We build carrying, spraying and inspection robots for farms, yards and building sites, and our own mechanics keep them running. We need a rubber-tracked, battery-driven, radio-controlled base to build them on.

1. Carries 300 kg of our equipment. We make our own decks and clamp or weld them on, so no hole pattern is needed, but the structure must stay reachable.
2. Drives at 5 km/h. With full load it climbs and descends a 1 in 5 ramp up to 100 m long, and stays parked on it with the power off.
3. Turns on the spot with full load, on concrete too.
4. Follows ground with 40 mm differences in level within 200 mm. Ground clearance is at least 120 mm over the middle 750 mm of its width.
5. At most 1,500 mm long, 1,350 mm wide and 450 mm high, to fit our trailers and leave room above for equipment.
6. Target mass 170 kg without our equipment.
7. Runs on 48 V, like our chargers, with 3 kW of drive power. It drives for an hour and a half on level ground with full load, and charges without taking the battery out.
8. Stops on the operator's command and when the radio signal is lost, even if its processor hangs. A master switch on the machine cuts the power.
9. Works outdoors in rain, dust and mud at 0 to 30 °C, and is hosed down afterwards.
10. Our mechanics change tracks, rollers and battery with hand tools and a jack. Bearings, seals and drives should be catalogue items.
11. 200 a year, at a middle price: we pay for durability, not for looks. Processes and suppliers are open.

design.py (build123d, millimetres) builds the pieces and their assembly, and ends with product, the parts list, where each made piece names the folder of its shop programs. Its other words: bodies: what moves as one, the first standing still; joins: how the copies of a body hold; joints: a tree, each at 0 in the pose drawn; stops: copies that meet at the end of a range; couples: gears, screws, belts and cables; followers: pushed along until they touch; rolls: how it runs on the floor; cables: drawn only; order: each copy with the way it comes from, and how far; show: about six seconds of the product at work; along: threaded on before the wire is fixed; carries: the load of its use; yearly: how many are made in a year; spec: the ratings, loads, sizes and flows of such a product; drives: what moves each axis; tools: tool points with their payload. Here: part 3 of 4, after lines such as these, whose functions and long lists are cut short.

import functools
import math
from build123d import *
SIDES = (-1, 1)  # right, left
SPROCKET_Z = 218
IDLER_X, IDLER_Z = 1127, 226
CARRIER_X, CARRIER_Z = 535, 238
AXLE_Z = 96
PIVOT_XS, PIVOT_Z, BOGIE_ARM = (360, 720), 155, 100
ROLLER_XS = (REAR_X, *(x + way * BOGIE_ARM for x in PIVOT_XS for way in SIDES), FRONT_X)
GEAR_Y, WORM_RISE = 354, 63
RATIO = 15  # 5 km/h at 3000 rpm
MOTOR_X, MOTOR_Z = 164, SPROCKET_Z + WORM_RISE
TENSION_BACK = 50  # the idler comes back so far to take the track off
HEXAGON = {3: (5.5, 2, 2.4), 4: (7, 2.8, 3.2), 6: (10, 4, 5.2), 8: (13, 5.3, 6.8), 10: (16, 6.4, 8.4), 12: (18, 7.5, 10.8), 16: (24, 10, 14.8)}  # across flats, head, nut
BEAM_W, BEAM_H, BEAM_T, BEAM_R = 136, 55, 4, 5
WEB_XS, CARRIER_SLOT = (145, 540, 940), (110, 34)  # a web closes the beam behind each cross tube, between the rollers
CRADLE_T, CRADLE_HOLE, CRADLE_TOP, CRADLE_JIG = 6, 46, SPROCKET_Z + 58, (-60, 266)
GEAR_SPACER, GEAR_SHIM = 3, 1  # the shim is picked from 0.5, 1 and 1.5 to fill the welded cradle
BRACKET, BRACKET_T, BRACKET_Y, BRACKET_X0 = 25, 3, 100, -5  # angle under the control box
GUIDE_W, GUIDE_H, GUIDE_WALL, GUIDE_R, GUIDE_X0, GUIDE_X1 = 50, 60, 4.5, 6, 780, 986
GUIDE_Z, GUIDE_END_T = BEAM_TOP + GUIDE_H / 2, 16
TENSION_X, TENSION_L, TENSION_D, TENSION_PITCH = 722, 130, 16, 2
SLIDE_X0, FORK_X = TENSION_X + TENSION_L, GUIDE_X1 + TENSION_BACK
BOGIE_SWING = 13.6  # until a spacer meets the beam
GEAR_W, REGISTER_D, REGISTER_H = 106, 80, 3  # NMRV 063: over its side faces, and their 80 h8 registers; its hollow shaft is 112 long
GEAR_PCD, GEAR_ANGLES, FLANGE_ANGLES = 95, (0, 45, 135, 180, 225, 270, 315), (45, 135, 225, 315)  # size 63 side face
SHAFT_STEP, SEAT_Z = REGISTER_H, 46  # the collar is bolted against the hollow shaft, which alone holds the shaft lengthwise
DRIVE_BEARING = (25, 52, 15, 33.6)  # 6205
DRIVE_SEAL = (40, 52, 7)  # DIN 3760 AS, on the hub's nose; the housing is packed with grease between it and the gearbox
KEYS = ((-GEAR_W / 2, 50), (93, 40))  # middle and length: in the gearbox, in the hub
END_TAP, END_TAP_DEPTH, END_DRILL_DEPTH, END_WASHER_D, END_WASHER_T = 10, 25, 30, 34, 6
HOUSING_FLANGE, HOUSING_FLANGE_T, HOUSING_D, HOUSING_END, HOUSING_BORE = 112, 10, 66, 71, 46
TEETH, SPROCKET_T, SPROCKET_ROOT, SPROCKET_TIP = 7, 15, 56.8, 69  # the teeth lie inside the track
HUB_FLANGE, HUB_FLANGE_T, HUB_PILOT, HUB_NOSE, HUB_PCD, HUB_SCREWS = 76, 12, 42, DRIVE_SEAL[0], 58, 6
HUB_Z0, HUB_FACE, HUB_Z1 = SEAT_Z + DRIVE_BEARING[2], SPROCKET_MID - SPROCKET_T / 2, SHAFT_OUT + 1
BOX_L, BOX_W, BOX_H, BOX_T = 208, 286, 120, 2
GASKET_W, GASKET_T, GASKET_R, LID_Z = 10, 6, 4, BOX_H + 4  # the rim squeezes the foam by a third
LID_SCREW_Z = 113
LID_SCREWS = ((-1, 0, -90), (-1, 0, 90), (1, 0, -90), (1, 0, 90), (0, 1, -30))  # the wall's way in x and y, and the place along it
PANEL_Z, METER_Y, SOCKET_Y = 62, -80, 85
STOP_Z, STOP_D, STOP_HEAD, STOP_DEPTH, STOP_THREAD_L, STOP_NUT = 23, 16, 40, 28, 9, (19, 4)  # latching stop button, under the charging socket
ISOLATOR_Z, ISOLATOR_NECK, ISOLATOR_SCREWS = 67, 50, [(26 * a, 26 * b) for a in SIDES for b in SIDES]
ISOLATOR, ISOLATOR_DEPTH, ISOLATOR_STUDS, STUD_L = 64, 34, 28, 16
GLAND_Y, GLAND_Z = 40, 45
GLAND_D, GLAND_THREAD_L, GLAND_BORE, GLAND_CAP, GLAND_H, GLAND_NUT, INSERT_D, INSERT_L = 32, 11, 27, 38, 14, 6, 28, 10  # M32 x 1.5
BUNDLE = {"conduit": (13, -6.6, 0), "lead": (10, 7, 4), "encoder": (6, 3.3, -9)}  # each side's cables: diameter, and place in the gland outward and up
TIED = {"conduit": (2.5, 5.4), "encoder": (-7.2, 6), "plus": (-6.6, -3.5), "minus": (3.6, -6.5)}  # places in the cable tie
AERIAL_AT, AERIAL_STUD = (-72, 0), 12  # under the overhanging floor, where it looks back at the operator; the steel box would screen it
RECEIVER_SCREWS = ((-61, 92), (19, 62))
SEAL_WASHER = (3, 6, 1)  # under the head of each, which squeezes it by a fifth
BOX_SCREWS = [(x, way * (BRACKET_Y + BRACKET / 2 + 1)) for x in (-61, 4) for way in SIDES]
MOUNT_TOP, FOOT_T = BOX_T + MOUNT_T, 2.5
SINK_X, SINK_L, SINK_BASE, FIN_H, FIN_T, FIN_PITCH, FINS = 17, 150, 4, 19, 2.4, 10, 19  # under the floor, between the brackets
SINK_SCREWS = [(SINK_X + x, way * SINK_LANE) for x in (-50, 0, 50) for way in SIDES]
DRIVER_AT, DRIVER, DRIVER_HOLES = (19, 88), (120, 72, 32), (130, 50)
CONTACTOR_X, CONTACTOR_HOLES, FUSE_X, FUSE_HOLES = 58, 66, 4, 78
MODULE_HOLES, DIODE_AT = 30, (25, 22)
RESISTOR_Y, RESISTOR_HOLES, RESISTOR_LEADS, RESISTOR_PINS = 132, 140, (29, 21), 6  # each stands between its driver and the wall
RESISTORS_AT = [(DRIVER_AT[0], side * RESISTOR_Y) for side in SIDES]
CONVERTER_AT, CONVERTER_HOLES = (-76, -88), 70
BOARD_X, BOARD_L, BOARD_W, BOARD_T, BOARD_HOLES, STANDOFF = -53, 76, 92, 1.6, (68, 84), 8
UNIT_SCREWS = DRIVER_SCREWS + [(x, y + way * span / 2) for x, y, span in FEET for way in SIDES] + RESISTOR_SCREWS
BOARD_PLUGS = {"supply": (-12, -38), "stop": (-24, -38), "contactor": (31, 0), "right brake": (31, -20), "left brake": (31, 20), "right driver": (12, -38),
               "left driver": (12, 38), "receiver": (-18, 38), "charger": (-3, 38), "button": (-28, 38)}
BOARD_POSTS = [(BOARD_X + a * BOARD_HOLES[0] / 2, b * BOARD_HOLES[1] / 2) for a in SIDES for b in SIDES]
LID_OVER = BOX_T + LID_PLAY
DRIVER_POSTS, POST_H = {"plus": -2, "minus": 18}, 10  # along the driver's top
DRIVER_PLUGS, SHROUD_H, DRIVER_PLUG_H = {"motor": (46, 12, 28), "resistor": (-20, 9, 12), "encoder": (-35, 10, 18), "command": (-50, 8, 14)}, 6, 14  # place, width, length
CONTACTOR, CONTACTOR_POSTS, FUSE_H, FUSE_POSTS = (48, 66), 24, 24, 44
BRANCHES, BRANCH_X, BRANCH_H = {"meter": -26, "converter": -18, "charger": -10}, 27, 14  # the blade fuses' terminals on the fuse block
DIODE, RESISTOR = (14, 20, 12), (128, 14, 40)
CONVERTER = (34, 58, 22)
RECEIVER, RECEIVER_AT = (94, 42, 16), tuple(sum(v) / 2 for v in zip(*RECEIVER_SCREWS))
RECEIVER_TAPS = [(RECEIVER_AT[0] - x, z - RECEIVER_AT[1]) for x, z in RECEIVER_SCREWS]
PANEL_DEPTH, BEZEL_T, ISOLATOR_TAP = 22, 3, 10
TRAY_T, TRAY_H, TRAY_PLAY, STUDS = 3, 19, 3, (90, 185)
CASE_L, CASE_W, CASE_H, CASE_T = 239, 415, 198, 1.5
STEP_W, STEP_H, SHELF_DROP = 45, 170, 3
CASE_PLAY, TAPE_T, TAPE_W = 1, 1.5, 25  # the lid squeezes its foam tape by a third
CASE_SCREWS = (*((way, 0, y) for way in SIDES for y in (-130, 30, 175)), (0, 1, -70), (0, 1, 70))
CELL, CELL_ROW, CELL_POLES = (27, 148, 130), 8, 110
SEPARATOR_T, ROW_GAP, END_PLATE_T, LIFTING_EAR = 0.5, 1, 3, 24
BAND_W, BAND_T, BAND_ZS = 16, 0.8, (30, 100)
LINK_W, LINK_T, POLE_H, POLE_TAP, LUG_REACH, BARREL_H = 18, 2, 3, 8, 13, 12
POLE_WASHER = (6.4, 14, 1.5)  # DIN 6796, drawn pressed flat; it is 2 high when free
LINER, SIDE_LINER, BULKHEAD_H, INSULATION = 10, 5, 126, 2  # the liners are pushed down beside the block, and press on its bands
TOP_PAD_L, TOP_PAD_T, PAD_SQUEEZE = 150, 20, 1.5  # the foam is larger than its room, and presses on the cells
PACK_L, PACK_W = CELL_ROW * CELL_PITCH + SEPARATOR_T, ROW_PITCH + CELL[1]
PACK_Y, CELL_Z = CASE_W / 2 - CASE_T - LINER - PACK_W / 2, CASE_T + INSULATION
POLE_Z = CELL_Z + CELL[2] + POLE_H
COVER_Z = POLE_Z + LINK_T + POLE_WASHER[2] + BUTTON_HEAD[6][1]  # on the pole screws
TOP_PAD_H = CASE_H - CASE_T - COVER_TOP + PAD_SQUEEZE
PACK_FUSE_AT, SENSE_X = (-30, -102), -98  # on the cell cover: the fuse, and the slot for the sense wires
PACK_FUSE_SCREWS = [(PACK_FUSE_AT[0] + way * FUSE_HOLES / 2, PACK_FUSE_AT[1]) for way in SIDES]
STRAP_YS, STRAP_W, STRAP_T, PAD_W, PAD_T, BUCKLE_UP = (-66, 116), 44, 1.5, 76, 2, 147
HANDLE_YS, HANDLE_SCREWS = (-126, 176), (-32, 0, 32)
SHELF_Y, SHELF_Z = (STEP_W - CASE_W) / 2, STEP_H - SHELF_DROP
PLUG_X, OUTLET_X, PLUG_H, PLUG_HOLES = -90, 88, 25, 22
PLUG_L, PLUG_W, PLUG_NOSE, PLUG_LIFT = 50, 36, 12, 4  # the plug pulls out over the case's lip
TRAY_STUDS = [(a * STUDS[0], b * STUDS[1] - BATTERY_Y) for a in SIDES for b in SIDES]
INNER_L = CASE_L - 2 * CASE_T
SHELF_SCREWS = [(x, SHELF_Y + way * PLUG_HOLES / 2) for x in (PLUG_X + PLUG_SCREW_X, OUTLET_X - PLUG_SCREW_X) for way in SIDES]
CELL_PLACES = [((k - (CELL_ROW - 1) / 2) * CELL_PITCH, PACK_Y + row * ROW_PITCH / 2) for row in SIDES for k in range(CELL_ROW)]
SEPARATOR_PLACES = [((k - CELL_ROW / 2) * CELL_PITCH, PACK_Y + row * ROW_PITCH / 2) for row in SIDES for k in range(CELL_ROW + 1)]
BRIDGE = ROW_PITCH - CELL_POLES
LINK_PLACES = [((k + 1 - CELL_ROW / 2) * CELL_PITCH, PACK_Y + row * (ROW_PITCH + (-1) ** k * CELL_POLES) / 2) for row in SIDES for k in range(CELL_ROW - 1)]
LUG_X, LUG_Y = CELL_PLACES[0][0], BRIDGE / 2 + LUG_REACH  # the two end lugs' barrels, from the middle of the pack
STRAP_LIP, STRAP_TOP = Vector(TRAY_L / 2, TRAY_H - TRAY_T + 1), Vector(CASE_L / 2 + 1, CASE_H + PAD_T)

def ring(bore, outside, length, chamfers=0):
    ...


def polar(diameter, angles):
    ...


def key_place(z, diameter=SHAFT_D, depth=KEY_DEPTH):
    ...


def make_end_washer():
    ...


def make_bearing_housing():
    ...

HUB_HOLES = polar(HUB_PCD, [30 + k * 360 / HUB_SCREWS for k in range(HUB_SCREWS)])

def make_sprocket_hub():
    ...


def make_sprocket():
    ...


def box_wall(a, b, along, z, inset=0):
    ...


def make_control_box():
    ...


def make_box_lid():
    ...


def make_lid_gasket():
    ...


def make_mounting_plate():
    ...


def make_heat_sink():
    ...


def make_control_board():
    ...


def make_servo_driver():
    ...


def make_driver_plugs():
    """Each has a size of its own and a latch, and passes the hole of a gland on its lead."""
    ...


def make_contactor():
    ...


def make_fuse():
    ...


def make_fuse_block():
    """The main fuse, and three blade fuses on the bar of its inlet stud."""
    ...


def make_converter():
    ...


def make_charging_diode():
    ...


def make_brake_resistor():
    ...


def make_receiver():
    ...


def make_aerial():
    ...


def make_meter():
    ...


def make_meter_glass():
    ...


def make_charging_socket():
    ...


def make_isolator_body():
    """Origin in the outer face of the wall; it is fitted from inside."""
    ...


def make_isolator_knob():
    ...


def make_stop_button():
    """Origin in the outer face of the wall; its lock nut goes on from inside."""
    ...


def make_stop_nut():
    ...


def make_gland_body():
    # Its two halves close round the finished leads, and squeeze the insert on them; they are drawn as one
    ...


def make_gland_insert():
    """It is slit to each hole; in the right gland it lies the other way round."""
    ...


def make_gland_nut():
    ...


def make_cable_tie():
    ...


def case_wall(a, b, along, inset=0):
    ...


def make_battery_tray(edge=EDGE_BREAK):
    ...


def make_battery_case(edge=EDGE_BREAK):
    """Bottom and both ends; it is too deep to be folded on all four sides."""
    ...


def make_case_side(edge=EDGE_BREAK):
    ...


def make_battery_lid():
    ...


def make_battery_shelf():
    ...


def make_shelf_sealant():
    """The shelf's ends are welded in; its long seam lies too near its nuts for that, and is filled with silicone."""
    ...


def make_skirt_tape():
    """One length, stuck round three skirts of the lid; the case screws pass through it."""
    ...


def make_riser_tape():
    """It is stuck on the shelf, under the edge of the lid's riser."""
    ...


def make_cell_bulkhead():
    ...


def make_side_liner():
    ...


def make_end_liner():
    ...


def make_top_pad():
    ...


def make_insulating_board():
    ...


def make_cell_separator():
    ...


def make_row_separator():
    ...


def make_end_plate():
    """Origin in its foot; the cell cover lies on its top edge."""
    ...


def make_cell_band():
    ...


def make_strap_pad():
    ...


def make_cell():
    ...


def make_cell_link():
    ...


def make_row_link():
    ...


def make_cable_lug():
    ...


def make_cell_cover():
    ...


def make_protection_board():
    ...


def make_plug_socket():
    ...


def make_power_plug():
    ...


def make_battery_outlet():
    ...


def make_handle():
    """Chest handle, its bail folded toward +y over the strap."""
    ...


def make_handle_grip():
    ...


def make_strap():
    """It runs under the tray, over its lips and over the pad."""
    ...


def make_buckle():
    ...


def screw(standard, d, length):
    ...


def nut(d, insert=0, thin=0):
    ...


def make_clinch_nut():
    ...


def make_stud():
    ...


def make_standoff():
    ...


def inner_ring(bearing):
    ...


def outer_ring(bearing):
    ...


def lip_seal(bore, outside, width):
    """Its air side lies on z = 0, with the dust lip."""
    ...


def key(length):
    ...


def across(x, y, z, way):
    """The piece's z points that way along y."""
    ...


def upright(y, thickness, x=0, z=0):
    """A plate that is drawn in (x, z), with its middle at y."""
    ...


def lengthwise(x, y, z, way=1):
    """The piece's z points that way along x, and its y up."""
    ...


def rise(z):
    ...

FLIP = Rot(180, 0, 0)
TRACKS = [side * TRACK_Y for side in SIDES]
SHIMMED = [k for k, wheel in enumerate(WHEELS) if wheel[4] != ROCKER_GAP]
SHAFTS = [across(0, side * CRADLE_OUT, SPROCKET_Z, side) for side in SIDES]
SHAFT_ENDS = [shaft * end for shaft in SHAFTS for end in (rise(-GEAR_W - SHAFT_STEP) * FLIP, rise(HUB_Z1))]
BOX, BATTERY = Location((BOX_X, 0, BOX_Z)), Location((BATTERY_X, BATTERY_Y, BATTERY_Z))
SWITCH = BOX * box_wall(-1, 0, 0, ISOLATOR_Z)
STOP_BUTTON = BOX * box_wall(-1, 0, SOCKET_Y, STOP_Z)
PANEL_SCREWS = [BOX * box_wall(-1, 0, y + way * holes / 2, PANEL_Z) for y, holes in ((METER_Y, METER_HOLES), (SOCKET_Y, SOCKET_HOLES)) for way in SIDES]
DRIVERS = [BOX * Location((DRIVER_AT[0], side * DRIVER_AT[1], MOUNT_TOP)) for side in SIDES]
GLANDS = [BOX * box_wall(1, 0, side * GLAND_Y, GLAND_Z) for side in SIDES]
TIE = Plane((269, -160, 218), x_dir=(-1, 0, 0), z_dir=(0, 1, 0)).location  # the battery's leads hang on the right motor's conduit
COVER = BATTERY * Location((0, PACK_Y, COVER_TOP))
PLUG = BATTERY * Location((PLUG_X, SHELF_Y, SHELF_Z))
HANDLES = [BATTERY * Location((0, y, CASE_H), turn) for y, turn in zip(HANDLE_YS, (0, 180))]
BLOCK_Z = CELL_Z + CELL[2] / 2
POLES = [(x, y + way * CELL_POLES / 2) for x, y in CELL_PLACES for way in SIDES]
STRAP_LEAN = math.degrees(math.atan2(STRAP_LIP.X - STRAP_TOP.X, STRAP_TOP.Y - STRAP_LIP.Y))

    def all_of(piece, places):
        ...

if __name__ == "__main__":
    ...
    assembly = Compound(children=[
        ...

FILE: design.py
        *all_of(key(KEYS[0][1]), [shaft * key_place(KEYS[0][0]).location for shaft in SHAFTS]),  # Gearbox key
        *all_of(key(KEYS[1][1]), [shaft * key_place(KEYS[1][0]).location for shaft in SHAFTS]),  # Hub key
        *all_of(make_bearing_housing(), SHAFTS),  # Bearing housing
        *all_of(inner_ring(DRIVE_BEARING), [shaft * rise(SEAT_Z) for shaft in SHAFTS]),  # Drive bearing inner
        *all_of(outer_ring(DRIVE_BEARING), [shaft * rise(SEAT_Z) for shaft in SHAFTS]),  # Drive bearing outer
        *all_of(lip_seal(*DRIVE_SEAL), [shaft * rise(HOUSING_END) * FLIP for shaft in SHAFTS]),  # Drive seal
        *all_of(screw("ISO4017", 8, 30), [shaft * Location((x, y, CRADLE_T + HOUSING_FLANGE_T)) for shaft in SHAFTS for x, y in polar(GEAR_PCD, FLANGE_ANGLES)]),  # Housing screw
        *all_of(make_sprocket_hub(), SHAFTS),  # Sprocket hub
        *all_of(make_sprocket(), [shaft * rise(HUB_FACE) for shaft in SHAFTS]),  # Sprocket
        *all_of(screw("ISO4762", 8, 25), [shaft * Location((x, y, HUB_FACE + SPROCKET_T)) for shaft in SHAFTS for x, y in HUB_HOLES]),  # Sprocket screw
        *all_of(make_end_washer(), SHAFT_ENDS),  # End washer
        *all_of(screw("ISO4017", END_TAP, 25), [end * rise(END_WASHER_T) for end in SHAFT_ENDS]),  # End bolt

        BOX * make_control_box(),  # Control box-1
        BOX * make_box_lid(),  # Box lid-1
        BOX * rise(LID_Z - GASKET_T) * make_lid_gasket(),  # Lid gasket-1
        BOX * rise(BOX_T) * make_mounting_plate(),  # Mounting plate-1
        BOX * lengthwise(SINK_X, 0, 0) * make_heat_sink(),  # Heat sink-1
        *all_of(screw("ISO4762", 4, 12), [BOX * Location((x, y, -SINK_BASE)) * FLIP for x, y in SINK_SCREWS]),  # Sink screw
        *all_of(screw("ISO4762", 6, 12), [BOX * Location((x, y, -BRACKET_T)) * FLIP for x, y in BOX_SCREWS]),  # Box screw
        *all_of(make_clinch_nut(), [BOX * box_wall(*place, LID_SCREW_Z, BOX_T) * FLIP for place in LID_SCREWS]),  # Box clinch nut
        *all_of(screw("ISO7380", 4, 8), [BOX * box_wall(*place, LID_SCREW_Z, -LID_OVER) for place in LID_SCREWS]),  # Lid screw
        *all_of(make_servo_driver(), DRIVERS),  # Servo driver
        *all_of(make_driver_plugs(), DRIVERS),  # Driver plugs
        *all_of(make_brake_resistor(), [BOX * Location((*at, MOUNT_TOP)) for at in RESISTORS_AT]),  # Brake resistor
        BOX * Location((*DIODE_AT, MOUNT_TOP)) * make_charging_diode(),  # Charging diode-1
        BOX * Location((CONTACTOR_X, 0, MOUNT_TOP)) * make_contactor(),  # Contactor-1
        BOX * Location((FUSE_X, 0, MOUNT_TOP)) * make_fuse_block(),  # Fuse block-1
        BOX * Location((*CONVERTER_AT, MOUNT_TOP)) * make_converter(),  # Converter-1
        *all_of(screw("ISO4762", 4, 8), [BOX * Location((x, y, MOUNT_TOP + FOOT_T)) for x, y in UNIT_SCREWS]),  # Unit screw
        *all_of(make_standoff(), [BOX * Location((x, y, MOUNT_TOP)) for x, y in BOARD_POSTS]),  # Standoff
        BOX * Location((BOARD_X, 0, MOUNT_TOP + STANDOFF)) * make_control_board(),  # Control board-1
        *all_of(screw("ISO7045", 3, 6), [BOX * Location((x, y, MOUNT_TOP + STANDOFF + BOARD_T)) for x, y in BOARD_POSTS]),  # Board screw
        BOX * box_wall(0, 1, *RECEIVER_AT, BOX_T) * make_receiver(),  # Receiver-1
        *all_of(ring(*SEAL_WASHER), [BOX * box_wall(0, 1, x, z) for x, z in RECEIVER_SCREWS]),  # Sealing washer
        *all_of(screw("ISO7045", 3, 10), [BOX * box_wall(0, 1, x, z, -0.8 * SEAL_WASHER[2]) for x, z in RECEIVER_SCREWS]),  # Receiver screw
        BOX * Location(AERIAL_AT) * make_aerial(),  # Aerial-1
        BOX * Location((*AERIAL_AT, BOX_T)) * nut(8, thin=4),  # Aerial nut-1
        BOX * box_wall(-1, 0, METER_Y, PANEL_Z) * make_meter(),  # Battery meter-1
        BOX * box_wall(-1, 0, METER_Y, PANEL_Z) * make_meter_glass(),  # Meter glass-1
        BOX * box_wall(-1, 0, SOCKET_Y, PANEL_Z) * make_charging_socket(),  # Charging socket-1
        *all_of(screw("ISO7045", 3, 10), [place * rise(BEZEL_T) for place in PANEL_SCREWS]),  # Panel screw
        *all_of(nut(3), [place * rise(-BOX_T) * FLIP for place in PANEL_SCREWS]),  # Panel nut
        SWITCH * make_isolator_body(),  # Isolator body-1
        SWITCH * make_isolator_knob(),  # Isolator knob-1
        *all_of(screw("ISO7380", 4, 10), [SWITCH * Location(place) for place in ISOLATOR_SCREWS]),  # Isolator screw
        STOP_BUTTON * make_stop_button(),  # Stop button-1
        STOP_BUTTON * rise(-BOX_T) * FLIP * make_stop_nut(),  # Stop nut-1
        *all_of(make_gland_body(), GLANDS),  # Cable gland
        *all_of(make_gland_insert(), [gland * rise(GLAND_H / 2) * Rot(0, 90 - 90 * side, 0) for side, gland in zip(SIDES, GLANDS)]),  # Gland insert
        *all_of(make_gland_nut(), [gland * rise(-BOX_T) * FLIP for gland in GLANDS]),  # Gland nut
        TIE * make_cable_tie(),  # Cable tie-1

        BATTERY * rise(-TRAY_T) * make_battery_tray(),  # Battery tray-1
        *all_of(make_stud(), [BATTERY * Location((x, y, 0)) * FLIP for x, y in TRAY_STUDS]),  # Tray stud
        *all_of(nut(6, 1.8), [BATTERY * Location((x, y, -TRAY_T - BEAM_T)) * FLIP for x, y in TRAY_STUDS]),  # Tray nut
        BATTERY * make_battery_case(),  # Battery case-1
        *all_of(make_case_side(), [BATTERY * lengthwise(x, 0, 0) for x in (-CASE_L / 2, INNER_L / 2)]),  # Case side
        BATTERY * make_battery_lid(),  # Battery lid-1
        BATTERY * make_battery_shelf(),  # Battery shelf-1
        BATTERY * Location((0, CASE_T - CASE_W / 2, SHELF_Z)) * make_shelf_sealant(),  # Shelf sealant-1
        BATTERY * make_skirt_tape(),  # Skirt tape-1
        BATTERY * Location((0, STEP_W - CASE_W / 2 + CASE_T, SHELF_Z)) * make_riser_tape(),  # Riser tape-1
        BATTERY * across(0, PACK_Y - PACK_W / 2 - LINER, BLOCK_Z, -1) * make_cell_bulkhead(),  # Cell bulkhead-1
        *all_of(make_side_liner(), [BATTERY * lengthwise(way * INNER_L / 2, PACK_Y, BLOCK_Z, -way) for way in SIDES]),  # Side liner
        *all_of(make_end_liner(), [BATTERY * across(0, PACK_Y + way * (PACK_W / 2 + LINER), BLOCK_Z, -way) for way in SIDES]),  # End liner
        BATTERY * Location((0, PACK_Y, CASE_T)) * make_insulating_board(),  # Insulating board-1
        *all_of(make_cell(), [BATTERY * Location((x, y, CELL_Z)) for x, y in CELL_PLACES]),  # Cell
        *all_of(make_cell_separator(), [BATTERY * lengthwise(x - SEPARATOR_T / 2, y, BLOCK_Z) for x, y in SEPARATOR_PLACES]),  # Cell separator
        BATTERY * upright(PACK_Y, ROW_GAP, 0, (CELL_Z + POLE_Z) / 2) * make_row_separator(),  # Row separator-1
        *all_of(make_end_plate(), [BATTERY * lengthwise(way * PACK_L / 2, PACK_Y, CELL_Z, way) for way in SIDES]),  # End plate
        *all_of(make_cell_band(), [BATTERY * Location((0, PACK_Y, CELL_Z + z)) for z in BAND_ZS]),  # Cell band
        *all_of(make_cell_link(), [BATTERY * Location((x, y, POLE_Z)) for x, y in LINK_PLACES]),  # Cell link
        BATTERY * Location((CELL_PLACES[-1][0], PACK_Y, POLE_Z), 90) * make_row_link(),  # Row link-1
        *all_of(make_cable_lug(), [BATTERY * Location((LUG_X, PACK_Y + way * BRIDGE / 2, POLE_Z), 90 * way) for way in SIDES]),  # Cable lug
        *all_of(ring(*POLE_WASHER), [BATTERY * Location((x, y, POLE_Z + LINK_T)) for x, y in POLES]),  # Pole washer
        *all_of(screw("ISO7380", 6, 10), [BATTERY * Location((x, y, POLE_Z + LINK_T + POLE_WASHER[2])) for x, y in POLES]),  # Pole screw
        BATTERY * Location((0, PACK_Y, COVER_Z)) * make_cell_cover(),  # Cell cover-1
        COVER * make_protection_board(),  # Protection board-1
        COVER * Location(PACK_FUSE_AT, 90) * make_fuse(),  # Pack fuse-1
        *all_of(screw("ISO4762", 4, 10), [COVER * Location((*place, FOOT_T)) for place in PACK_FUSE_SCREWS]),  # Fuse screw
        *all_of(nut(4, 1.8), [COVER * Location((*place, -INSULATION)) * FLIP for place in PACK_FUSE_SCREWS]),  # Fuse nut

        *all_of(make_top_pad(), [COVER * upright(way * CELL[1] / 2, TOP_PAD_T, 0, TOP_PAD_H / 2 - PAD_SQUEEZE) for way in SIDES]),  # Top pad
        *all_of(make_clinch_nut(), [*[BATTERY * case_wall(*place, 2 * CASE_T + CASE_PLAY) * FLIP for place in CASE_SCREWS],
                                    *[handle * Location((x, 0, -CASE_T)) * FLIP for handle in HANDLES for x in HANDLE_SCREWS],
                                    *[BATTERY * Location((x, y, SHELF_Z - CASE_T)) * FLIP for x, y in SHELF_SCREWS]]),  # Battery clinch nut
        *all_of(screw("ISO7380", 4, 8), [*[BATTERY * case_wall(*place) for place in CASE_SCREWS], *[handle * Location((x, 0, 1.5)) for handle in HANDLES for x in HANDLE_SCREWS]]),  # Case screw
        *all_of(make_handle(), HANDLES),  # Handle
        *all_of(make_handle_grip(), HANDLES),  # Handle grip
        PLUG * make_plug_socket(),  # Plug socket-1
        PLUG * make_power_plug(),  # Power plug-1
        BATTERY * Location((OUTLET_X, SHELF_Y, SHELF_Z)) * make_battery_outlet(),  # Battery outlet-1
        *all_of(screw("ISO7380", 4, 30), [BATTERY * Location((x, y, SHELF_Z + PLUG_H)) for x, y in SHELF_SCREWS]),  # Plug screw
        *all_of(make_strap_pad(), [BATTERY * Location((0, y, CASE_H)) for y in STRAP_YS]),  # Strap pad
        *all_of(make_strap(), [BATTERY * Location((0, y, 0)) for y in STRAP_YS]),  # Strap
        *all_of(make_buckle(), [BATTERY * lengthwise(-STRAP_LIP.X, y, STRAP_LIP.Y, -1) * Rot(-STRAP_LEAN, 0, 0) * Location((0, BUCKLE_UP, STRAP_T)) for y in STRAP_YS]),  # Buckle
    ])


# ================================================================ product
def some(piece, *numbers):
    return [f"{piece}-{n}" for n in numbers]


def block(piece, k, size):
    """The k-th set of that many copies, counted from 0."""
    return some(piece, *range(k * size + 1, (k + 1) * size + 1))


def put(copies, way=None, travel=0):
    copies = [copies] if isinstance(copies, str) else copies
    return {"put": copies, "from": way, "travel": travel} if way else {"put": copies}


def group(name, steps, way=None, travel=0):
    return [{"group": name, "steps": steps}, put("@" + name, way, travel)]


def made(material, finish, *names):
    return {name: {"folder": name.lower().replace(" ", "_"), "material": material, "finish": finish} for name in names}


def unit(bought, parts):
    return {name: {"bought": bought, "material": material, "finish": finish, "grams": grams} for name, (material, finish, grams) in parts.items()}


def thread(d, pitch, start, end, male=False):
    return {"male": male, "d": d, "pitch": pitch, "from": list(start), "to": list(end)}


YELLOW, BLACK, STEEL, SILVER = "#f5b800 paint", "black paint", "mild steel S235", "#c3c9cc paint"
pieces = {
    **made(STEEL, YELLOW, "Side beam", "Beam web", "Fork rest", "Carrier ear", "Pivot boss", "Guide tube", "Guide end", "Guide gusset",
           "Cradle plate", "Register plate", "Cradle tie", "Battery rail", "Box bracket", "Rocker plate", "Slide tube", "Slide plug", "Fork base", "Fork arm"),
    **made("structural steel S355", YELLOW, "Middle tube", "Front tube", "Drive tube", "Drive ear", "Idler ear", "Inner ear"),  # they take the payload, and a kerb under an end roller
    **made(STEEL, "zinc steel", "Gearbox spacer"),
    **made("cast iron", BLACK, "Road roller", "Guide wheel", "Bearing housing"),
    **made("steel C45", "zinc steel", "Roller axle"),
    **made("steel C45", "chrome", "Pivot sleeve"),
    **made("free-cutting steel 11SMnPb30", "zinc steel", "Ear spacer", "Rocker spacer", "Carrier spacer", "Idler spacer", "Carrier sleeve", "Idler sleeve"),
    **made("alloy steel 42CrMo4", "blackened steel", "Drive shaft"),
    **made("steel C45", "blackened steel", "Sprocket", "Sprocket hub", "End washer"),
    **made("steel DC01", YELLOW, "Control box", "Box lid"),
    **made("aluminium 5052-H32", "aluminium", "Mounting plate", "End plate"),
    **made("aluminium 6063-T6", "black anodised aluminium", "Heat sink"),
    **made("FR4", "green", "Control board"),
    **made(STEEL, BLACK, "Battery tray"),
    **made("stainless steel 304", "stainless steel", "Battery case", "Case side", "Battery lid", "Battery shelf", "Cell bulkhead", "Gearbox shim"),
    **made("foam", "black foam", "Side liner", "End liner", "Top pad", "Lid gasket"),
    **made("PC V0", "yellow plastic", "Insulating board", "Cell cover", "Cell separator", "Row separator"),
    **made("copper", "tin-plated copper", "Cell link", "Row link"),
    **made("rubber EPDM", "#3a3d42 rubber", "Strap pad"),
    **unit("endless rubber track 150 x 60 x 47, with steel cores and cords", {"Track": ("rubber NR", "black rubber", 13000)}),
    **unit("worm gearbox NMRV 063, 15:1, hollow shaft 25, for a 110 servo flange", {
        "Gearbox housing": ("aluminium A380", SILVER, 2100), "Gearbox adapter": ("aluminium A380", SILVER, 420), "Gearbox fittings": ("steel", "zinc steel", 50),
        "Gearbox bearings": ("bearing steel", "steel", 760), "Gearbox seals": ("rubber NBR", "black rubber", 70), "Worm": ("case-hardening steel 16MnCr5", "steel", 1100),
        "Worm wheel": ("phosphor bronze", "bronze", 1800)}),
    **unit("servo motor 110 frame, 48 V 1500 W 3000 rpm 4.7 N m, with 24 V 10 N m spring brake and 2500-line encoder", {
        "Motor housing": ("aluminium", BLACK, 1600), "Motor cap": ("aluminium", BLACK, 90), "Motor stator": ("electrical steel", "copper", 2400), "Motor rotor": ("steel", "steel", 1450),
        "Motor bearings": ("bearing steel", "steel", 170), "Motor brake": ("steel", "blackened steel", 800), "Motor encoder": ("PA6", "grey plastic", 60),
        "Motor plate": ("aluminium", "aluminium", 2), "Motor fittings": ("steel", "zinc steel", 10)}),
    **unit("rotary battery isolator 60 V 200 A, with panel gasket and early-break auxiliary contact", {"Isolator body": ("PA6", "black plastic", 190), "Isolator knob": ("PA6", "#d8283c plastic", 20)}),
    **unit("prismatic LiFePO4 cell 3.2 V 50 Ah, 150 A continuous, 250 A for 10 s, 27 x 148 x 130, film-wrapped, M6 poles", {"Cell": ("aluminium", "blue plastic", 1035)}),
    **unit("upright crimp lug M6 for 25 mm2", {"Cable lug": ("copper", "tin-plated copper", 12)}),
    **unit("conical spring washer DIN 6796 6, 6.4 x 14 x 1.5", {"Pole washer": ("spring steel", "zinc steel", 1.43)}),
    **unit("PET strapping band 16 x 0.8, tensioned and friction-welded", {"Cell band": ("PET", "green plastic", 18)}),
    **unit("neutral-cure silicone sealant", {"Shelf sealant": ("silicone", "grey rubber", 0.5)}),
    **unit("self-adhesive closed-cell foam tape 25 x 1.5", {"Skirt tape": ("foam", "black foam", 5)}),
    **unit("self-adhesive closed-cell foam tape 8 x 1.5", {"Riser tape": ("foam", "black foam", 0.4)}),
    **unit("battery protection board 16S 200 A, with balancer and thermistor", {"Protection board": ("aluminium", "red paint", 480)}),
    **unit("base-cooled servo driver 48 V, 50 A continuous, 100 A peak, RS-485, with enable input, brake chopper and keyed plugs", {
        "Servo driver": ("aluminium", "black paint", 450), "Driver plugs": ("PA6", "green plastic", 15)}),
    **unit("wirewound brake resistor 1.5 ohm, 150 W on a heat sink, 400 W short-time, slim aluminium case for 250 C", {"Brake resistor": ("aluminium", "aluminium", 155)}),
    **unit("DC contactor 200 A, 24 V coil, with precharge resistor", {"Contactor": ("PA6", "black plastic", 330)}),
    **unit("fuse block 80 V: bolt-on fuse 200 A, and blade fuses 15 A, 5 A and 2 A", {"Fuse block": ("PA6", "black plastic", 115)}),
    **unit("bolt-on fuse 200 A 80 V in its holder", {"Pack fuse": ("PA6", "black plastic", 90)}),
    **unit("ideal diode module 80 V 15 A, potted", {"Charging diode": ("PA6", "black plastic", 12)}),
    **unit("DC converter 48 V to 24 V 3 A, potted", {"Converter": ("aluminium", "aluminium", 100)}),
    # The receiver hangs over a brake resistor: its metal case leads that heat into the wall
    **unit("radio receiver 2.4 GHz in an aluminium case, 5 V, PPM output, with a 5 A stop relay that opens on the stop button or loss of signal", {
        "Receiver": ("aluminium", "black anodised aluminium", 105)}),
    **unit("stub aerial 2.4 GHz, M8 panel stud with seal and coaxial lead", {"Aerial": ("ABS", "black plastic", 14)}),
    **unit("panel battery meter 48 V, with gasket", {"Battery meter": ("ABS", "black plastic", 30), "Meter glass": ("acrylic", "grey plastic", 2)}),
    **unit("panel charging socket, 3 poles, 10 A, with gasket", {"Charging socket": ("PA6", "black plastic", 20)}),
    **unit("emergency stop button for a 16 mm hole, 40 mm head, latching, IP65, with opening contacts", {"Stop button": ("PA6", "#d8283c plastic", 25)}),
    **unit("lock nut M16 x 1 for the stop button, nylon", {"Stop nut": ("PA6", "black plastic", 1)}),
    **unit("two-pole battery plug and socket 200 A, keyed", {"Plug socket": ("PC", "#d8283c plastic", 55), "Power plug": ("PC", "#d8283c plastic", 55)}),
    **unit("battery outlet block 200 A, two poles, with gasket", {"Battery outlet": ("PA6", "black plastic", 90)}),
    **unit("folding chest handle 86, stainless", {"Handle": ("stainless steel 304", "stainless steel", 95), "Handle grip": ("rubber", "black rubber", 10)}),
    **unit("lashing strap 44 with lever buckle", {"Strap": ("fabric", "black fabric", 55), "Buckle": ("steel", "chrome", 70)}),
    **unit("split cable gland M32 x 1.5, IP66, with a slit insert for 13, 10 and 6 mm", {"Cable gland": ("PA6", "black plastic", 11), "Gland insert": ("rubber", "black rubber", 4.5)}),
    **unit("split lock nut M32 x 1.5, nylon", {"Gland nut": ("PA6", "black plastic", 3)}),
    **unit("sealing washer M3, 3 x 6 x 1, EPDM", {"Sealing washer": ("rubber EPDM", "black rubber", 0.02)}),
    **unit("cable tie 4.8 x 200, nylon, 220 N", {"Cable tie": ("pa66", "natural white nylon", 1.45)}),
    **unit("shim ring 20 x 28 x 0.5, steel, DIN 988", {"Axle shim": ("steel strip, cold rolled", "steel", 1.18)}),
    **unit("flanged composite bush 20 x 23 x 16.5, flange 30", {"Pivot bush": ("mild steel strip with sintered bronze and PTFE lining", "tin-plated steel", 15.82)}),
    **unit("rotary shaft seal 28 x 47 x 7, type AS, nbr", {"Wheel seal": ("rubber", "black rubber", 16.5)}),
    **unit("rotary shaft seal 40 x 52 x 7, type AS, nbr", {"Drive seal": ("rubber", "black rubber", 14)}),
    **unit("parallel key DIN6885 A 8 x 7 x 50, steel C45", {"Gearbox key": ("steel C45", "bright steel", 21.2)}),
    **unit("parallel key DIN6885 A 8 x 7 x 40, steel C45", {"Hub key": ("steel C45", "bright steel", 16.8)}),
    **unit("brass board pillar, male and female M3, 8 high", {"Standoff": ("brass", "brass", 1.78)}),
    **{name: {"bought": bought} for name, bought in {
        "Wheel bearing inner": "BEARING 6204", "Wheel bearing outer": "BEARING 6204", "Drive bearing inner": "BEARING 6205", "Drive bearing outer": "BEARING 6205",
        "Pivot bolt": "ISO4017 M12x170", "Carrier bolt": "ISO4017 M12x100", "Idler bolt": "ISO4017 M12x120", "Axle nut": "ISO7040 M12", "Gearbox screw": "ISO4017 M8x25",
        "Motor screw": "ISO4762 M8x35", "Motor nut": "ISO7040 M8", "End bolt": "ISO4017 M10x25", "Box screw": "ISO4762 M6x12", "Box clinch nut": "CLINCH M4",
        "Lid screw": "ISO7380 M4x8", "Isolator screw": "ISO7380 M4x10", "Pole screw": "ISO7380 M6x10", "Unit screw": "ISO4762 M4x8", "Board screw": "ISO7045 M3x6",
        "Receiver screw": "ISO7045 M3x10", "Panel screw": "ISO7045 M3x10", "Aerial nut": "ISO4035 M8", "Sink screw": "ISO4762 M4x12",
        "Fuse screw": "ISO4762 M4x10", "Fuse nut": "ISO10511 M4", "Panel nut": "ISO4032 M3", "Tray stud": "STUD M6x16", "Tray nut": "ISO7040 M6",
        "Battery clinch nut": "CLINCH M4", "Case screw": "ISO7380 M4x8", "Plug screw": "ISO7380 M4x30"}.items()},
    **{name: {"bought": bought, "finish": "blackened steel"} for name, bought in {
        "Axle washer": "ISO7089 M12", "Tension screw": f"ISO4017 M{TENSION_D}x{TENSION_L}", "Tension nut": f"ISO4032 M{TENSION_D}", "Housing screw": "ISO4017 M8x30",
        "Sprocket screw": "ISO4762 M8x25"}.items()},
}
for name in ("Cable tie", "Cell band"):
    pieces[name]["flexible"] = True  # each is bent to go on
pieces["Battery clinch nut"]["finish"] = "stainless steel"  # the hardened kind, for stainless sheet
pieces["Aerial"]["threads"] = [thread(8, 1.25, (0, 0, 0), (0, 0, AERIAL_STUD), True)]
pieces["Cable gland"]["threads"] = [thread(GLAND_D, 1.5, (0, 0, 0), (0, 0, -GLAND_THREAD_L), True)]
pieces["Gland nut"]["threads"] = [thread(GLAND_D, 1.5, (0, 0, 0), (0, 0, GLAND_NUT))]
pieces["Stop button"]["threads"] = [thread(STOP_D, 1, (0, 0, 0), (0, 0, -STOP_THREAD_L), True)]
pieces["Stop nut"]["threads"] = [thread(STOP_D, 1, (0, 0, 0), (0, 0, STOP_NUT[1]))]
pieces["Gearbox housing"]["threads"] = [thread(8, 1.25, (x, way * GEAR_W / 2, z), (x, way * (GEAR_W / 2 - 16), z)) for x, z in polar(GEAR_PCD, GEAR_ANGLES) for way in SIDES]
pieces["Receiver"]["threads"] = [thread(3, 0.5, (x, y, 0), (x, y, -9)) for x, y in RECEIVER_TAPS]
pieces["Standoff"]["threads"] = [thread(3, 0.5, (0, 0, -0.75), (0, 0, -6), True), thread(3, 0.5, (0, 0, STANDOFF), (0, 0, 2))]
pieces["Isolator body"]["threads"] = [thread(4, 0.7, (x, y, -BOX_T), (x, y, -BOX_T - ISOLATOR_TAP)) for x, y in ISOLATOR_SCREWS]
pieces["Cell"]["threads"] = [thread(6, 1, (0, way * CELL_POLES / 2, CELL[2] + POLE_H), (0, way * CELL_POLES / 2, CELL[2] + POLE_H - POLE_TAP)) for way in SIDES]
for name in ("Case screw", "Lid screw", "Isolator screw", "Motor screw", "Box screw", "Sink screw", "Plug screw", "Pole screw"):
    pieces[name]["finish"] = "zinc steel"
# Every screw that has no lock nut goes in with medium thread glue, which the joins leave out

X, Y, Z, BACK, RIGHT, BELOW = [1, 0, 0], [0, 1, 0], [0, 0, 1], [-1, 0, 0], [0, -1, 0], [0, 0, -1]
NAMES, PLACES = ("right", "left"), ("rear", "front")
NUT_FACE = GUIDE_X0 - GUIDE_END_T - HEXAGON[TENSION_D][2]
SCREW_OFF, SCREW_HOME = (360 * travel / TENSION_PITCH for travel in (SLIDE_X0 - NUT_FACE + 1, NUT_FACE - TENSION_X))
bodies, joints, joins, couples, followers, stops, drives = {"frame": []}, [], [], [], [], [], []


def hinge(name, on, copies, at, axis=Y, **more):
    bodies[name] = copies
    joints.append({"name": name, "type": "hinge", "on": on, "moves": name, "at": list(at), "axis": axis, **more})


def pairs(first, others, how):
    joins.extend([first, other, how] for other in others)


def shims(k):
    return block("Axle shim", SHIMMED.index(k), 2) if k in SHIMMED else []


def wheel_steps(k, wheel, axle, spacers):
    """Wheel k gets a bearing against its step, then the axle, the second bearing, and its shims, seals and spacers."""
    inner, outer, seals = (block(piece, k, 2) for piece in ("Wheel bearing inner", "Wheel bearing outer", "Wheel seal"))
    pairs(wheel, outer + seals, "press")
    return [put(wheel), put([inner[0], outer[0]], RIGHT, 25), put(axle, Y, 150), put([inner[1], outer[1]], Y, 75),
            *[put(copy, way, 65) for rings in (shims(k), seals, spacers) for copy, way in zip(rings, (RIGHT, Y))]]


def wheel_body(k, wheel):
    return [wheel, *block("Wheel bearing outer", k, 2), *block("Wheel seal", k, 2)]


def nut_steps(numbers, way):
    return [put(some("Axle washer", *numbers), way, 25), put(some("Axle nut", *numbers), way, 25)]


beam_steps, cradle_steps, gear_steps, drive_steps = [], [], [], []
for i, (side, name, y) in enumerate(zip(SIDES, NAMES, TRACKS)):
    n, out, inward = i + 1, [0, side, 0], [0, -side, 0]
    beam, guide, track, sprocket, shaft = (f"{piece}-{n}" for piece in ("Side beam", "Guide tube", "Track", "Sprocket", "Drive shaft"))
    drive_ears, rests, carrier_ears, bosses, packing, arms = (block(piece, i, 2) for piece in ("Drive ear", "Fork rest", "Carrier ear", "Pivot boss", "Gearbox spacer", "Fork arm"))
    idler_ears, plates = ([f"{piece}-{n}" for piece in pair[::side]] for pair in (("Inner ear", "Idler ear"), ("Cradle plate", "Register plate")))  # in the order of y
    gussets, webs = block("Guide gusset", i, 4), block("Beam web", i, len(WEB_XS))

    # The frame is MAG welded in a jig.
    pairs(beam, [*webs, *drive_ears, *idler_ears, *carrier_ears, *bosses, guide, *gussets, "Middle tube-1"], "weld")
    pairs(guide, [f"Guide end-{n}", *gussets], "weld")
    joins += [[ear, rest, "weld"] for ear, rest in zip(idler_ears, rests)] + [[idler_ears[1 - i], "Front tube-1", "weld"], [drive_ears[1 - i], "Drive tube-1", "weld"]]
    pairs("Drive tube-1", [*plates, f"Box bracket-{n}"], "weld")
    pairs(f"Cradle tie-{n}", plates, "weld")
    pairs(f"Battery rail-{n}", ["Middle tube-1", "Front tube-1"], "weld")
    beam_steps.append([put(beam), put(webs, BELOW, 55), put(bosses, out, 140), put([drive_ears[0], idler_ears[0]], RIGHT, 20), put([drive_ears[1], idler_ears[1]], Y, 20), put(rests, Z, 20),
                       put(carrier_ears, Z, 20), put(guide, Z, 20), put(f"Guide end-{n}", Z, 70), put(gussets, Z, 70)])
    cradle_steps += group(f"{name} cradle", [put(plates[0]), put(f"Cradle tie-{n}", Y, 20), put(plates[1], Y, 20)], Z, 60)

    # Drive: motor, worm, wheel, keyed shaft, hub, sprocket, track.
    ends = [block(piece, i, 2) for piece in ("End washer", "End bolt")]
    hinge(f"{name} sprocket", "frame", [*[f"{piece}-{n}" for piece in ("Sprocket", "Sprocket hub", "Drive shaft", "Gearbox key", "Hub key", "Worm wheel", "Drive bearing inner")],
                                        *block("Sprocket screw", i, HUB_SCREWS), *ends[0], *ends[1]], (0, y, SPROCKET_Z))
    hinge(f"{name} motor", "frame", [f"Motor rotor-{n}", f"Worm-{n}"], (MOTOR_X, side * GEAR_Y, MOTOR_Z), X)
    couples.append({"follows": f"{name} motor", "drive": f"{name} sprocket", "ratio": RATIO, "between": [f"Worm-{n}", f"Worm wheel-{n}"], "unit": True})
    drives.append({"joint": f"{name} sprocket", "by": [f"Motor stator-{n}", f"Motor rotor-{n}"], "rated": 58, "peak": 150, "speed": 1190, "brake": True})
    # A track pulls 870 N at the rated torque and runs 5 km/h; the peak is the driver's 100 A. The worm doesn't lock itself: the brake holds on a slope.
    joins += [[shaft, f"Drive bearing inner-{n}", "press"], [f"Bearing housing-{n}", f"Drive seal-{n}", "press"]]
    gearbox = [f"{piece}-{n}" for piece in ("Gearbox housing", "Gearbox adapter", "Gearbox fittings", "Gearbox bearings", "Gearbox seals", "Worm", "Worm wheel")]
    drive_steps += [
        # The gearbox is lowered between the plates and pushed out into the bored hole; the second spacer and the shim then fill the room behind it.
        {"group": f"{name} gearbox", "steps": [put(gearbox), put(packing[0], inward, 10)]}, {"put": [f"@{name} gearbox"], "path": [[0, -side * (REGISTER_H + GEAR_SHIM / 2), 0], [0, 0, 140]]},
        put(packing[1], Z, 140), put(f"Gearbox shim-{n}", Z, 140), put(f"Bearing housing-{n}", out, 30), put(block("Housing screw", i, 4), out, 35),
        put(block("Gearbox screw", i, len(GEAR_ANGLES)), inward, 30),
        *group(f"{name} shaft", [put(shaft), put(f"Gearbox key-{n}", X, 10), put([f"Drive bearing inner-{n}", f"Drive bearing outer-{n}"], out, 80)], out, 190),
        put(ends[0][0], inward, 15), put(ends[1][0], inward, 30), put(f"Drive seal-{n}", out, 60), put(f"Hub key-{n}", X, 10),
        *group(f"{name} sprocket set", [put(f"Sprocket hub-{n}"), put(sprocket, out, 35), put(block("Sprocket screw", i, HUB_SCREWS), out, 30)], out, 110),
        put(ends[0][1], out, 10), put(ends[1][1], out, 30),
        put([f"Motor {part}-{n}" for part in ("housing", "cap", "plate", "fittings", "stator", "rotor", "bearings", "brake", "encoder")], X, 50),
        put(block("Motor screw", i, 4), X, 40), *[{"put": some("Motor nut", 4 * i + a, 4 * i + b), "path": [[-14, 0, 0], [0, 45 * way, 0]]} for a, b, way in ((1, 4, 1), (2, 3, -1))]]

    # Bogies rock on sleeves that the pivot bolts clamp between their plates.
    for j, (place, x) in enumerate(zip(PLACES, PIVOT_XS)):
        k = 2 * i + j
        bushes, rockers = block("Pivot bush", k, 2), block("Rocker plate", k, 2)
        hinge(f"{name} {place} bogie", "frame", [*rockers, f"Pivot sleeve-{k + 1}", f"Pivot bolt-{k + 1}", f"Axle washer-{25 + k}", f"Axle nut-{25 + k}"], (x, y, PIVOT_Z),
              range=[-BOGIE_SWING, BOGIE_SWING], holds_by="load")  # the ground sets it
        stops += [{"joint": f"{name} {place} bogie", "at": angle, "between": [f"Rocker spacer-{4 * k + end}", beam]} for angle, end in ((BOGIE_SWING, 1), (-BOGIE_SWING, 3))]
        pairs(bosses[j], bushes, "press")
        gear_steps += [put(bushes[0], RIGHT, 15), put(bushes[1], Y, 15), put(f"Pivot sleeve-{k + 1}", out, 145), put(rockers[0], RIGHT, 20), put(rockers[1], Y, 20),
                       put(f"Pivot bolt-{k + 1}", out, 175), *nut_steps([25 + k], inward)]
    for j, x in enumerate(ROLLER_XS):
        k, fixed = 6 * i + j, j in (0, 5)
        roller, axle = f"Road roller-{k + 1}", f"Roller axle-{k + 1}"
        spacers = block("Ear spacer", 2 * i + j // 5, 2) if fixed else block("Rocker spacer", 4 * i + j - 1, 2)
        on = "frame" if fixed else f"{name} {PLACES[(j - 1) // 2]} bogie"
        bodies[on] += [axle, *spacers, *shims(k), *(copy for piece in ("Wheel bearing inner", "Axle washer", "Axle nut") for copy in block(piece, k, 2))]
        hinge(f"{name} roller {j + 1}", on, wheel_body(k, roller), (x, y, AXLE_Z))
        couples.append({"follows": f"{name} roller {j + 1}", "drive": f"{name} sprocket", "between": [roller, sprocket], "belt": track})
        gear_steps += [*group(f"{name} roller set {j + 1}", wheel_steps(k, roller, axle, spacers), BELOW, 90),
                       *nut_steps([2 * k + 1], RIGHT), *nut_steps([2 * k + 2], Y)]

    fork, carrier, idler = f"{name} fork", f"Guide wheel-{n}", f"Guide wheel-{n + 2}"
    bodies[fork] = [*[f"{piece}-{n}" for piece in ("Slide tube", "Slide plug", "Fork base", "Idler sleeve", "Idler bolt")], *arms, *block("Wheel bearing inner", 14 + i, 2),
                    *block("Idler spacer", i, 2), *shims(14 + i), f"Axle washer-{31 + i}", f"Axle nut-{31 + i}"]
    bodies[f"{name} tension screw"] = [f"Tension screw-{n}"]
    joints += [{"name": f"{name} tension screw", "type": "screw", "on": "frame", "moves": f"{name} tension screw", "at": [TENSION_X, y, GUIDE_Z], "axis": X, "pitch": TENSION_PITCH,
                "range": [-SCREW_OFF, SCREW_HOME], "holds_by": [f"Tension nut-{n}", f"Guide end-{n}"], "comes_out": True},
               {"name": fork, "type": "slide", "on": "frame", "moves": fork, "at": [FORK_X, y, GUIDE_Z], "axis": X, "range": [-TENSION_BACK, GUIDE_X1 - SLIDE_X0 + 2], "comes_out": True}]
    followers.append({"joint": fork, "between": [f"Slide plug-{n}", f"Tension screw-{n}"], "toward": -1})  # the track's pull is its spring
    stops += [{"joint": fork, "at": -TENSION_BACK, "between": [f"Fork base-{n}", guide]}, {"joint": f"{name} tension screw", "at": SCREW_HOME, "between": [f"Tension screw-{n}", f"Tension nut-{n}"]}]
    hinge(f"{name} carrier", "frame", wheel_body(12 + i, carrier), (CARRIER_X, y, CARRIER_Z))
    hinge(f"{name} idler", fork, wheel_body(14 + i, idler), (IDLER_X, y, IDLER_Z))
    couples += [{"follows": f"{name} {joint}", "drive": f"{name} sprocket", "between": [wheel, sprocket], "belt": track} for joint, wheel in (("carrier", carrier), ("idler", idler))]
    pairs(f"Slide tube-{n}", [f"Slide plug-{n}", f"Fork base-{n}"], "weld")
    pairs(f"Fork base-{n}", arms, "weld")
    gear_steps += [
        *group(f"{name} carrier set", wheel_steps(12 + i, carrier, f"Carrier sleeve-{n}", block("Carrier spacer", i, 2)), Z, 90),
        put(f"Carrier bolt-{n}", out, 105), *nut_steps([29 + i], inward),
        *group(f"{name} fork set", [put(f"Slide tube-{n}"), put(f"Slide plug-{n}", BACK, 15), put(f"Fork base-{n}", X, 10), put(arms, X, 10)], X, 230),
        *group(f"{name} idler set", wheel_steps(14 + i, idler, f"Idler sleeve-{n}", block("Idler spacer", i, 2)), X, 100),
        put(f"Idler bolt-{n}", out, 125), *nut_steps([31 + i], inward)]
    gear_steps[:0] = group(f"{name} tension set", [put(f"Tension screw-{n}"), put(f"Tension nut-{n}", X, 110)], BACK, 95)
    drive_steps.append({"put": [track], "in_place": "wound"})

hinge("isolator", "frame", ["Isolator knob-1"], SWITCH.position, X, range=[0, 90], holds_by=["Isolator knob-1", "Isolator body-1"])  # it clicks on and off
bodies["battery plug"] = ["Power plug-1"]
joints.append({"name": "battery plug", "type": "slide", "on": "frame", "moves": "battery plug", "at": list(PLUG.position + Vector(0, 0, PLUG_H / 2)), "axis": BACK,
               "range": [0, PLUG_NOSE + 3], "comes_out": True, "holds_by": ["Power plug-1", "Plug socket-1"]})  # its sprung contacts latch it
stops.append({"joint": "battery plug", "at": 0, "between": ["Power plug-1", "Plug socket-1"]})

pairs("Control box-1", block("Box clinch nut", 0, len(LID_SCREWS)), "press")
pairs("Box lid-1", ["Lid gasket-1"], "glue")
LID_NUTS, HANDLE_NUTS, SHELF_NUTS = len(CASE_SCREWS), 2 * len(HANDLE_SCREWS), len(SHELF_SCREWS)
lid_nuts, shelf_nuts = block("Battery clinch nut", 0, LID_NUTS + HANDLE_NUTS), some("Battery clinch nut", *range(LID_NUTS + HANDLE_NUTS + 1, LID_NUTS + HANDLE_NUTS + SHELF_NUTS + 1))
pairs("Battery lid-1", lid_nuts, "press")
pairs("Battery shelf-1", shelf_nuts, "press")
pairs("Battery tray-1", block("Tray stud", 0, 4), "press")
for n in (1, 2):
    pairs(f"Case side-{n}", ["Battery case-1", "Battery shelf-1", "Cell bulkhead-1"], "weld")  # TIG
    joins += [[f"Case side-{n}", f"Side liner-{n}", "glue"], [f"Strap-{n}", "Battery tray-1", "tie"]]  # the strap is buckled round tray and battery
pairs("Battery case-1", ["End liner-2", "Insulating board-1"], "glue")
links = block("Cell link", 0, len(LINK_PLACES))  # all sixteen cells are in series
# The block is stacked between its end plates, banded, and lowered into the bare case; the liners follow, and only then are the cells linked.
cells, separators = block("Cell", 0, len(CELL_PLACES)), block("Cell separator", 0, len(SEPARATOR_PLACES))
stack_steps = [put(copies, Z, 140) for k in range(CELL_ROW + 1) for copies in (separators[k::CELL_ROW + 1], cells[k::CELL_ROW])][:-1]
for band in some("Cell band", 1, 2):
    pairs(band, some("End plate", 1, 2), "tie")
for k, separator in enumerate(separators):  # one face is self-adhesive
    row, place = divmod(k, CELL_ROW + 1)
    joins.append([cells[row * CELL_ROW + min(place, CELL_ROW - 1)], separator, "glue"])
pairs("Shelf sealant-1", ["Battery case-1", "Battery shelf-1"], "glue")
joins += [["Battery lid-1", "Skirt tape-1", "glue"], ["Battery shelf-1", "Riser tape-1", "glue"]]
pairs("Cell cover-1", ["Protection board-1", *some("Top pad", 1, 2)], "glue")
pairs("Battery lid-1", some("Strap pad", 1, 2), "glue")
pairs("Cell bulkhead-1", ["End liner-1"], "glue")
pairs("Battery meter-1", ["Meter glass-1"], "glue")  # the meter is sold with its glass in


def wall_steps(piece, screws, way, travel):
    """One step for each wall; way 1 comes from outside."""
    return [put(some(piece, *[k + 1 for k, screw in enumerate(screws) if screw[:2] == (a, b)]), [way * a, way * b, 0], travel) for a, b in sorted({screw[:2] for screw in screws})]


order = [
    *group("frame", [*group("right beam", beam_steps[0]), put(["Middle tube-1", "Front tube-1", "Drive tube-1"], Y, 30), *group("left beam", beam_steps[1], Y, 30),
                     *cradle_steps, put(some("Battery rail", 1, 2), Z, 60), put(some("Box bracket", 1, 2), Z, 20)]),
    *gear_steps, *drive_steps,
    # Sink, floor, plate, drivers and resistors meet on bare faces, with heat paste.
    *group("box shell", [put("Control box-1"), *wall_steps("Box clinch nut", LID_SCREWS, -1, 5), put("Mounting plate-1", Z, 130), put("Heat sink-1", BELOW, 10),
                         put(block("Sink screw", 0, len(SINK_SCREWS)), BELOW, 35), put("Aerial-1", BELOW, 15), put("Aerial nut-1", Z, 15),
                         put("Stop button-1", BACK, 35), put("Stop nut-1", X, 30),
                         *[put([f"Cable gland-{n}", f"Gland insert-{n}"], X, 15) for n in (1, 2)], put(some("Gland nut", 1, 2), BACK, 12)], Z, 40),
    put(block("Box screw", 0, 4), BELOW, 15), *[put([f"Servo driver-{n}", f"Driver plugs-{n}"], Z, 125) for n in (1, 2)],
    put(["Contactor-1", "Fuse block-1", "Converter-1", "Charging diode-1", *some("Brake resistor", 1, 2)], Z, 125), put(block("Unit screw", 0, len(UNIT_SCREWS)), Z, 15),
    put(block("Standoff", 0, 4), Z, 15), put("Control board-1", Z, 115), put(block("Board screw", 0, 4), Z, 10),
    {"put": ["Receiver-1"], "path": [[0, -8, 0], [0, 0, 80]]}, put(some("Sealing washer", 1, 2), Y, 5), put(some("Receiver screw", 1, 2), Y, 15),
    put(["Battery meter-1", "Meter glass-1"], BACK, 30), put("Charging socket-1", BACK, 30), put(block("Panel screw", 0, 4), BACK, 15), put(block("Panel nut", 0, 4), X, 8),
    {"put": ["Isolator body-1", "Isolator knob-1"], "path": [[36, 0, 0], [0, 0, 100]]}, put(block("Isolator screw", 0, 4), BACK, 12),
    *group("box top", [put("Box lid-1"), put("Lid gasket-1", BELOW, 20)], Z, 30), *wall_steps("Lid screw", LID_SCREWS, 1, 12),
    *group("tray", [put("Battery tray-1"), put(block("Tray stud", 0, 4), Z, 20)], Z, 60), put(block("Tray nut", 0, 4), BELOW, 15),
    *group("battery", [
        put("Battery case-1"), put("Case side-1", BACK, 10), put("Case side-2", X, 10), put("Cell bulkhead-1", Z, 200),
        *group("shelf", [put("Battery shelf-1"), put(shelf_nuts, BELOW, 5)], Z, 50), {"put": ["Shelf sealant-1"], "in_place": "poured"},
        put("Insulating board-1", Z, 200),
        *group("cell block", [put("End plate-1"), put("Row separator-1", X, 10), *stack_steps, put("End plate-2", X, 10), {"put": some("Cell band", 1, 2), "in_place": "tied"}], Z, 200),
        put(some("Side liner", 1, 2), Z, 200), put(some("End liner", 1, 2), Z, 200),
        put([*links, "Row link-1", *some("Cable lug", 1, 2)], Z, 70), put(block("Pole washer", 0, len(POLES)), Z, 70), put(block("Pole screw", 0, len(POLES)), Z, 70),
        *group("cell top", [put("Cell cover-1"), put(["Protection board-1", "Pack fuse-1", *some("Top pad", 1, 2)], Z, 10), put(some("Fuse screw", 1, 2), Z, 12),
                            put(some("Fuse nut", 1, 2), BELOW, 8)], Z, 70),
        put(["Plug socket-1", "Battery outlet-1", "Riser tape-1"], Z, 40), put(block("Plug screw", 0, SHELF_NUTS), Z, 35),
        *group("battery top", [put("Battery lid-1"), *wall_steps("Battery clinch nut", CASE_SCREWS, -1, 5), put(lid_nuts[LID_NUTS:], BELOW, 5), put("Skirt tape-1", Z, 35),
                               put(some("Strap pad", 1, 2), Z, 5), put(["Handle-1", "Handle grip-1"], Z, 10), put(["Handle-2", "Handle grip-2"], Z, 10),
                               put(some("Case screw", *range(LID_NUTS + 1, LID_NUTS + HANDLE_NUTS + 1)), Z, 12)], Z, 40),
        *wall_steps("Case screw", CASE_SCREWS, 1, 12)], Z, 60),
    {"put": some("Strap", 1, 2), "in_place": "threaded"}, put(some("Buckle", 1, 2), BACK, 10), put("Power plug-1", BACK, 20), {"put": ["Cable tie-1"], "in_place": "tied"},
]


def cable(d, finish, leaves, *through):
    """A cable that hangs in a smooth curve through points, and ends toward -x; an Axis among them also gives its direction there."""
    points = [point.position if isinstance(point, Axis) else Vector(point) for point in through]
    ways = [given.direction if isinstance(given, Axis) else ((b - a).normalized() + (c - b).normalized()).normalized() for given, a, b, c in zip(through[1:], points, points[1:], points[2:])]
    return {"d": d, "finish": finish, "through": [["frame", list(point), list(way)] for point, way in zip(points, [Vector(leaves), *ways, Vector(BACK)])]}


def spot(place, *point):
    return (place * Location(point)).position


def cornered(d, finish, *corners):
    """A wire that runs straight from corner to corner, and bends at three diameters."""
    corners = [Vector(corner) for corner in corners]
    ways = [(b - a).normalized() for a, b in zip(corners, corners[1:])]
    steps = [3 * d * math.tan(math.radians(before.get_angle(after)) / 2) for before, after in zip(ways, ways[1:])]
    bends = [pair for corner, before, after, step in zip(corners[1:], ways, ways[1:], steps) for pair in ((corner - before * step, before), (corner + after * step, after))]
    return {"d": d, "finish": finish, "through": [["frame", list(point), list(way)] for point, way in [(corners[0], ways[0]), *bends, (corners[-1], ways[-1])]]}


def laid(place, d, finish, *corners):
    """A wire in the box or the battery, in that one's coordinates."""
    return cornered(d, finish, *[spot(place, *corner) for corner in corners])


def over(d, finish, start, end, top, *through):
    """A lead in the box that rises from one terminal, and comes down on another."""
    return laid(BOX, d, finish, start, *[(x, y, top) for x, y, *_ in (start, *through, end)], end)


def onward(outside, inside):
    """One cable from its stretches before and behind a gland."""
    return {**outside, "through": outside["through"] + inside["through"][1:]}


def in_gland(side, name, x=BOX_L / 2):
    _, out, up = BUNDLE[name]
    return Vector(x, side * (GLAND_Y + out), GLAND_Z + up)


def to_gland(side, name):
    return [Axis(spot(BOX, *in_gland(side, name, BOX_L / 2 + GLAND_H)), BACK), spot(BOX, *in_gland(side, name))]


def in_tie(name):
    return Axis(spot(TIE, *TIED[name], 2.4), Y)


# 51.2 V: 67 A at full power, and 173 A while both drives give their peak at full speed. All that they share is rated 200 A, on 25 mm2 silicone leads:
#     cells, pack fuse in the plus and protection board in the minus, outlet, red plug, red isolator, main fuse, contactor. 16 mm2 go on to each driver.
#     A resistor across the contactor charges the drivers before it closes. The protection board reads each cell through a sense wire, and their warmth through a thermistor.
# Thin wires start at blade fuses behind the isolator: 15 A for the charging socket (2.5 mm2), 5 A for the converter, 2 A for the meter (0.75 mm2).
#     The charging diode keeps the socket's pins dead. The charger's plug ties the third pin to minus, and the board then keeps contactor and brakes off.
# Braking: the charger ends at 56 V, and from 57.6 V each driver's chopper switches its 1.5 ohm resistor in (2.2 kW), so a full or cut-off pack doesn't matter.
# Heat: the drivers lose 2 x 45 W at full power; through the plate, the sink and the box (0.45 K/W together) that makes 40 K.
# 24 V, 1.3 A of the converter's 3: control board, 2 A fuse. The isolator's early-break contact, the stop button and the receiver's stop relay lie in series before the contactor's
#     coil, both brakes and the drivers' enable inputs. The red knob, either stop button (the box's or the transmitter's) and a lost signal thus stop it whatever the processor does.
# 5 V, 0.2 A: the board's regulator, for the processor and the receiver. Each driver feeds its own encoder.
# Each motor: three 6 mm2 phases from its driver and a brake pair from the board in one conduit, and an encoder lead. All end in keyed plugs that pass the opened gland.
# Both drivers take their speeds from the board over RS-485, and stop when these cease. Grey leads have two to five cores.
RUBBER, RED, BLUE, GREY = "black rubber", "red plastic", "blue plastic", "grey plastic"
right, left = ({**{name: Vector(DRIVER_AT[0] + x, side * DRIVER_AT[1], MOUNT_TOP + DRIVER[2] + POST_H) for name, x in DRIVER_POSTS.items()},
                **{name: Vector(DRIVER_AT[0] + x, side * DRIVER_AT[1], MOUNT_TOP + DRIVER[2] + DRIVER_PLUG_H) for name, (x, *_) in DRIVER_PLUGS.items()}} for side in SIDES)
fuse_in, fuse_out = (Vector(FUSE_X, way * FUSE_POSTS / 2, MOUNT_TOP + FUSE_H) for way in SIDES)
branch = {name: Vector(FUSE_X + BRANCH_X, y, MOUNT_TOP + BRANCH_H) for name, y in BRANCHES.items()}
contact_out, contact_in = (Vector(CONTACTOR_X, way * CONTACTOR_POSTS / 2, MOUNT_TOP + CONTACTOR[1] + 8) for way in SIDES)
coil = Vector(CONTACTOR_X - 16, 0, MOUNT_TOP + CONTACTOR[1])
plugs = {name: Vector(BOARD_X + x, y, MOUNT_TOP + STANDOFF + BOARD_T) for name, (x, y) in BOARD_PLUGS.items()}
converter = [Vector(CONVERTER_AT[0] + 10, CONVERTER_AT[1] + y, MOUNT_TOP + CONVERTER[2]) for y in (-24, -16, 24)]  # minus, plus, 24 V
diode_out, diode_in = (Vector(DIODE_AT[0] + 3, DIODE_AT[1] + way * 4, MOUNT_TOP + DIODE[2]) for way in SIDES)
resistors = [[Vector(x + lead, y, MOUNT_TOP + RESISTOR[2]) for lead in RESISTOR_LEADS] for x, y in RESISTORS_AT]
switch_in, switch_out = (spot(box_wall(-1, 0, 0, ISOLATOR_Z), way * ISOLATOR_STUDS / 2, 0, -BOX_T - ISOLATOR_DEPTH - STUD_L) for way in SIDES)
auxiliary = spot(box_wall(-1, 0, 0, ISOLATOR_Z), ISOLATOR / 2, 10, -25)
button = spot(box_wall(-1, 0, SOCKET_Y, STOP_Z), 0, 0, -STOP_DEPTH)
meter, socket = ([spot(box_wall(-1, 0, y, PANEL_Z), x, 0, -PANEL_DEPTH) for x in pins] for y, pins in ((METER_Y, (-7, 7)), (SOCKET_Y, (-7, 0, 7))))
receiver = [spot(box_wall(0, 1, *RECEIVER_AT, BOX_T), 36, y, -RECEIVER[2]) for y in (0, -12)]


def at(point, x=None, y=None, z=None):
    """The point, with some of its coordinates changed."""
    return Vector(*[old if new is None else new for old, new in zip(point, (x, y, z))])
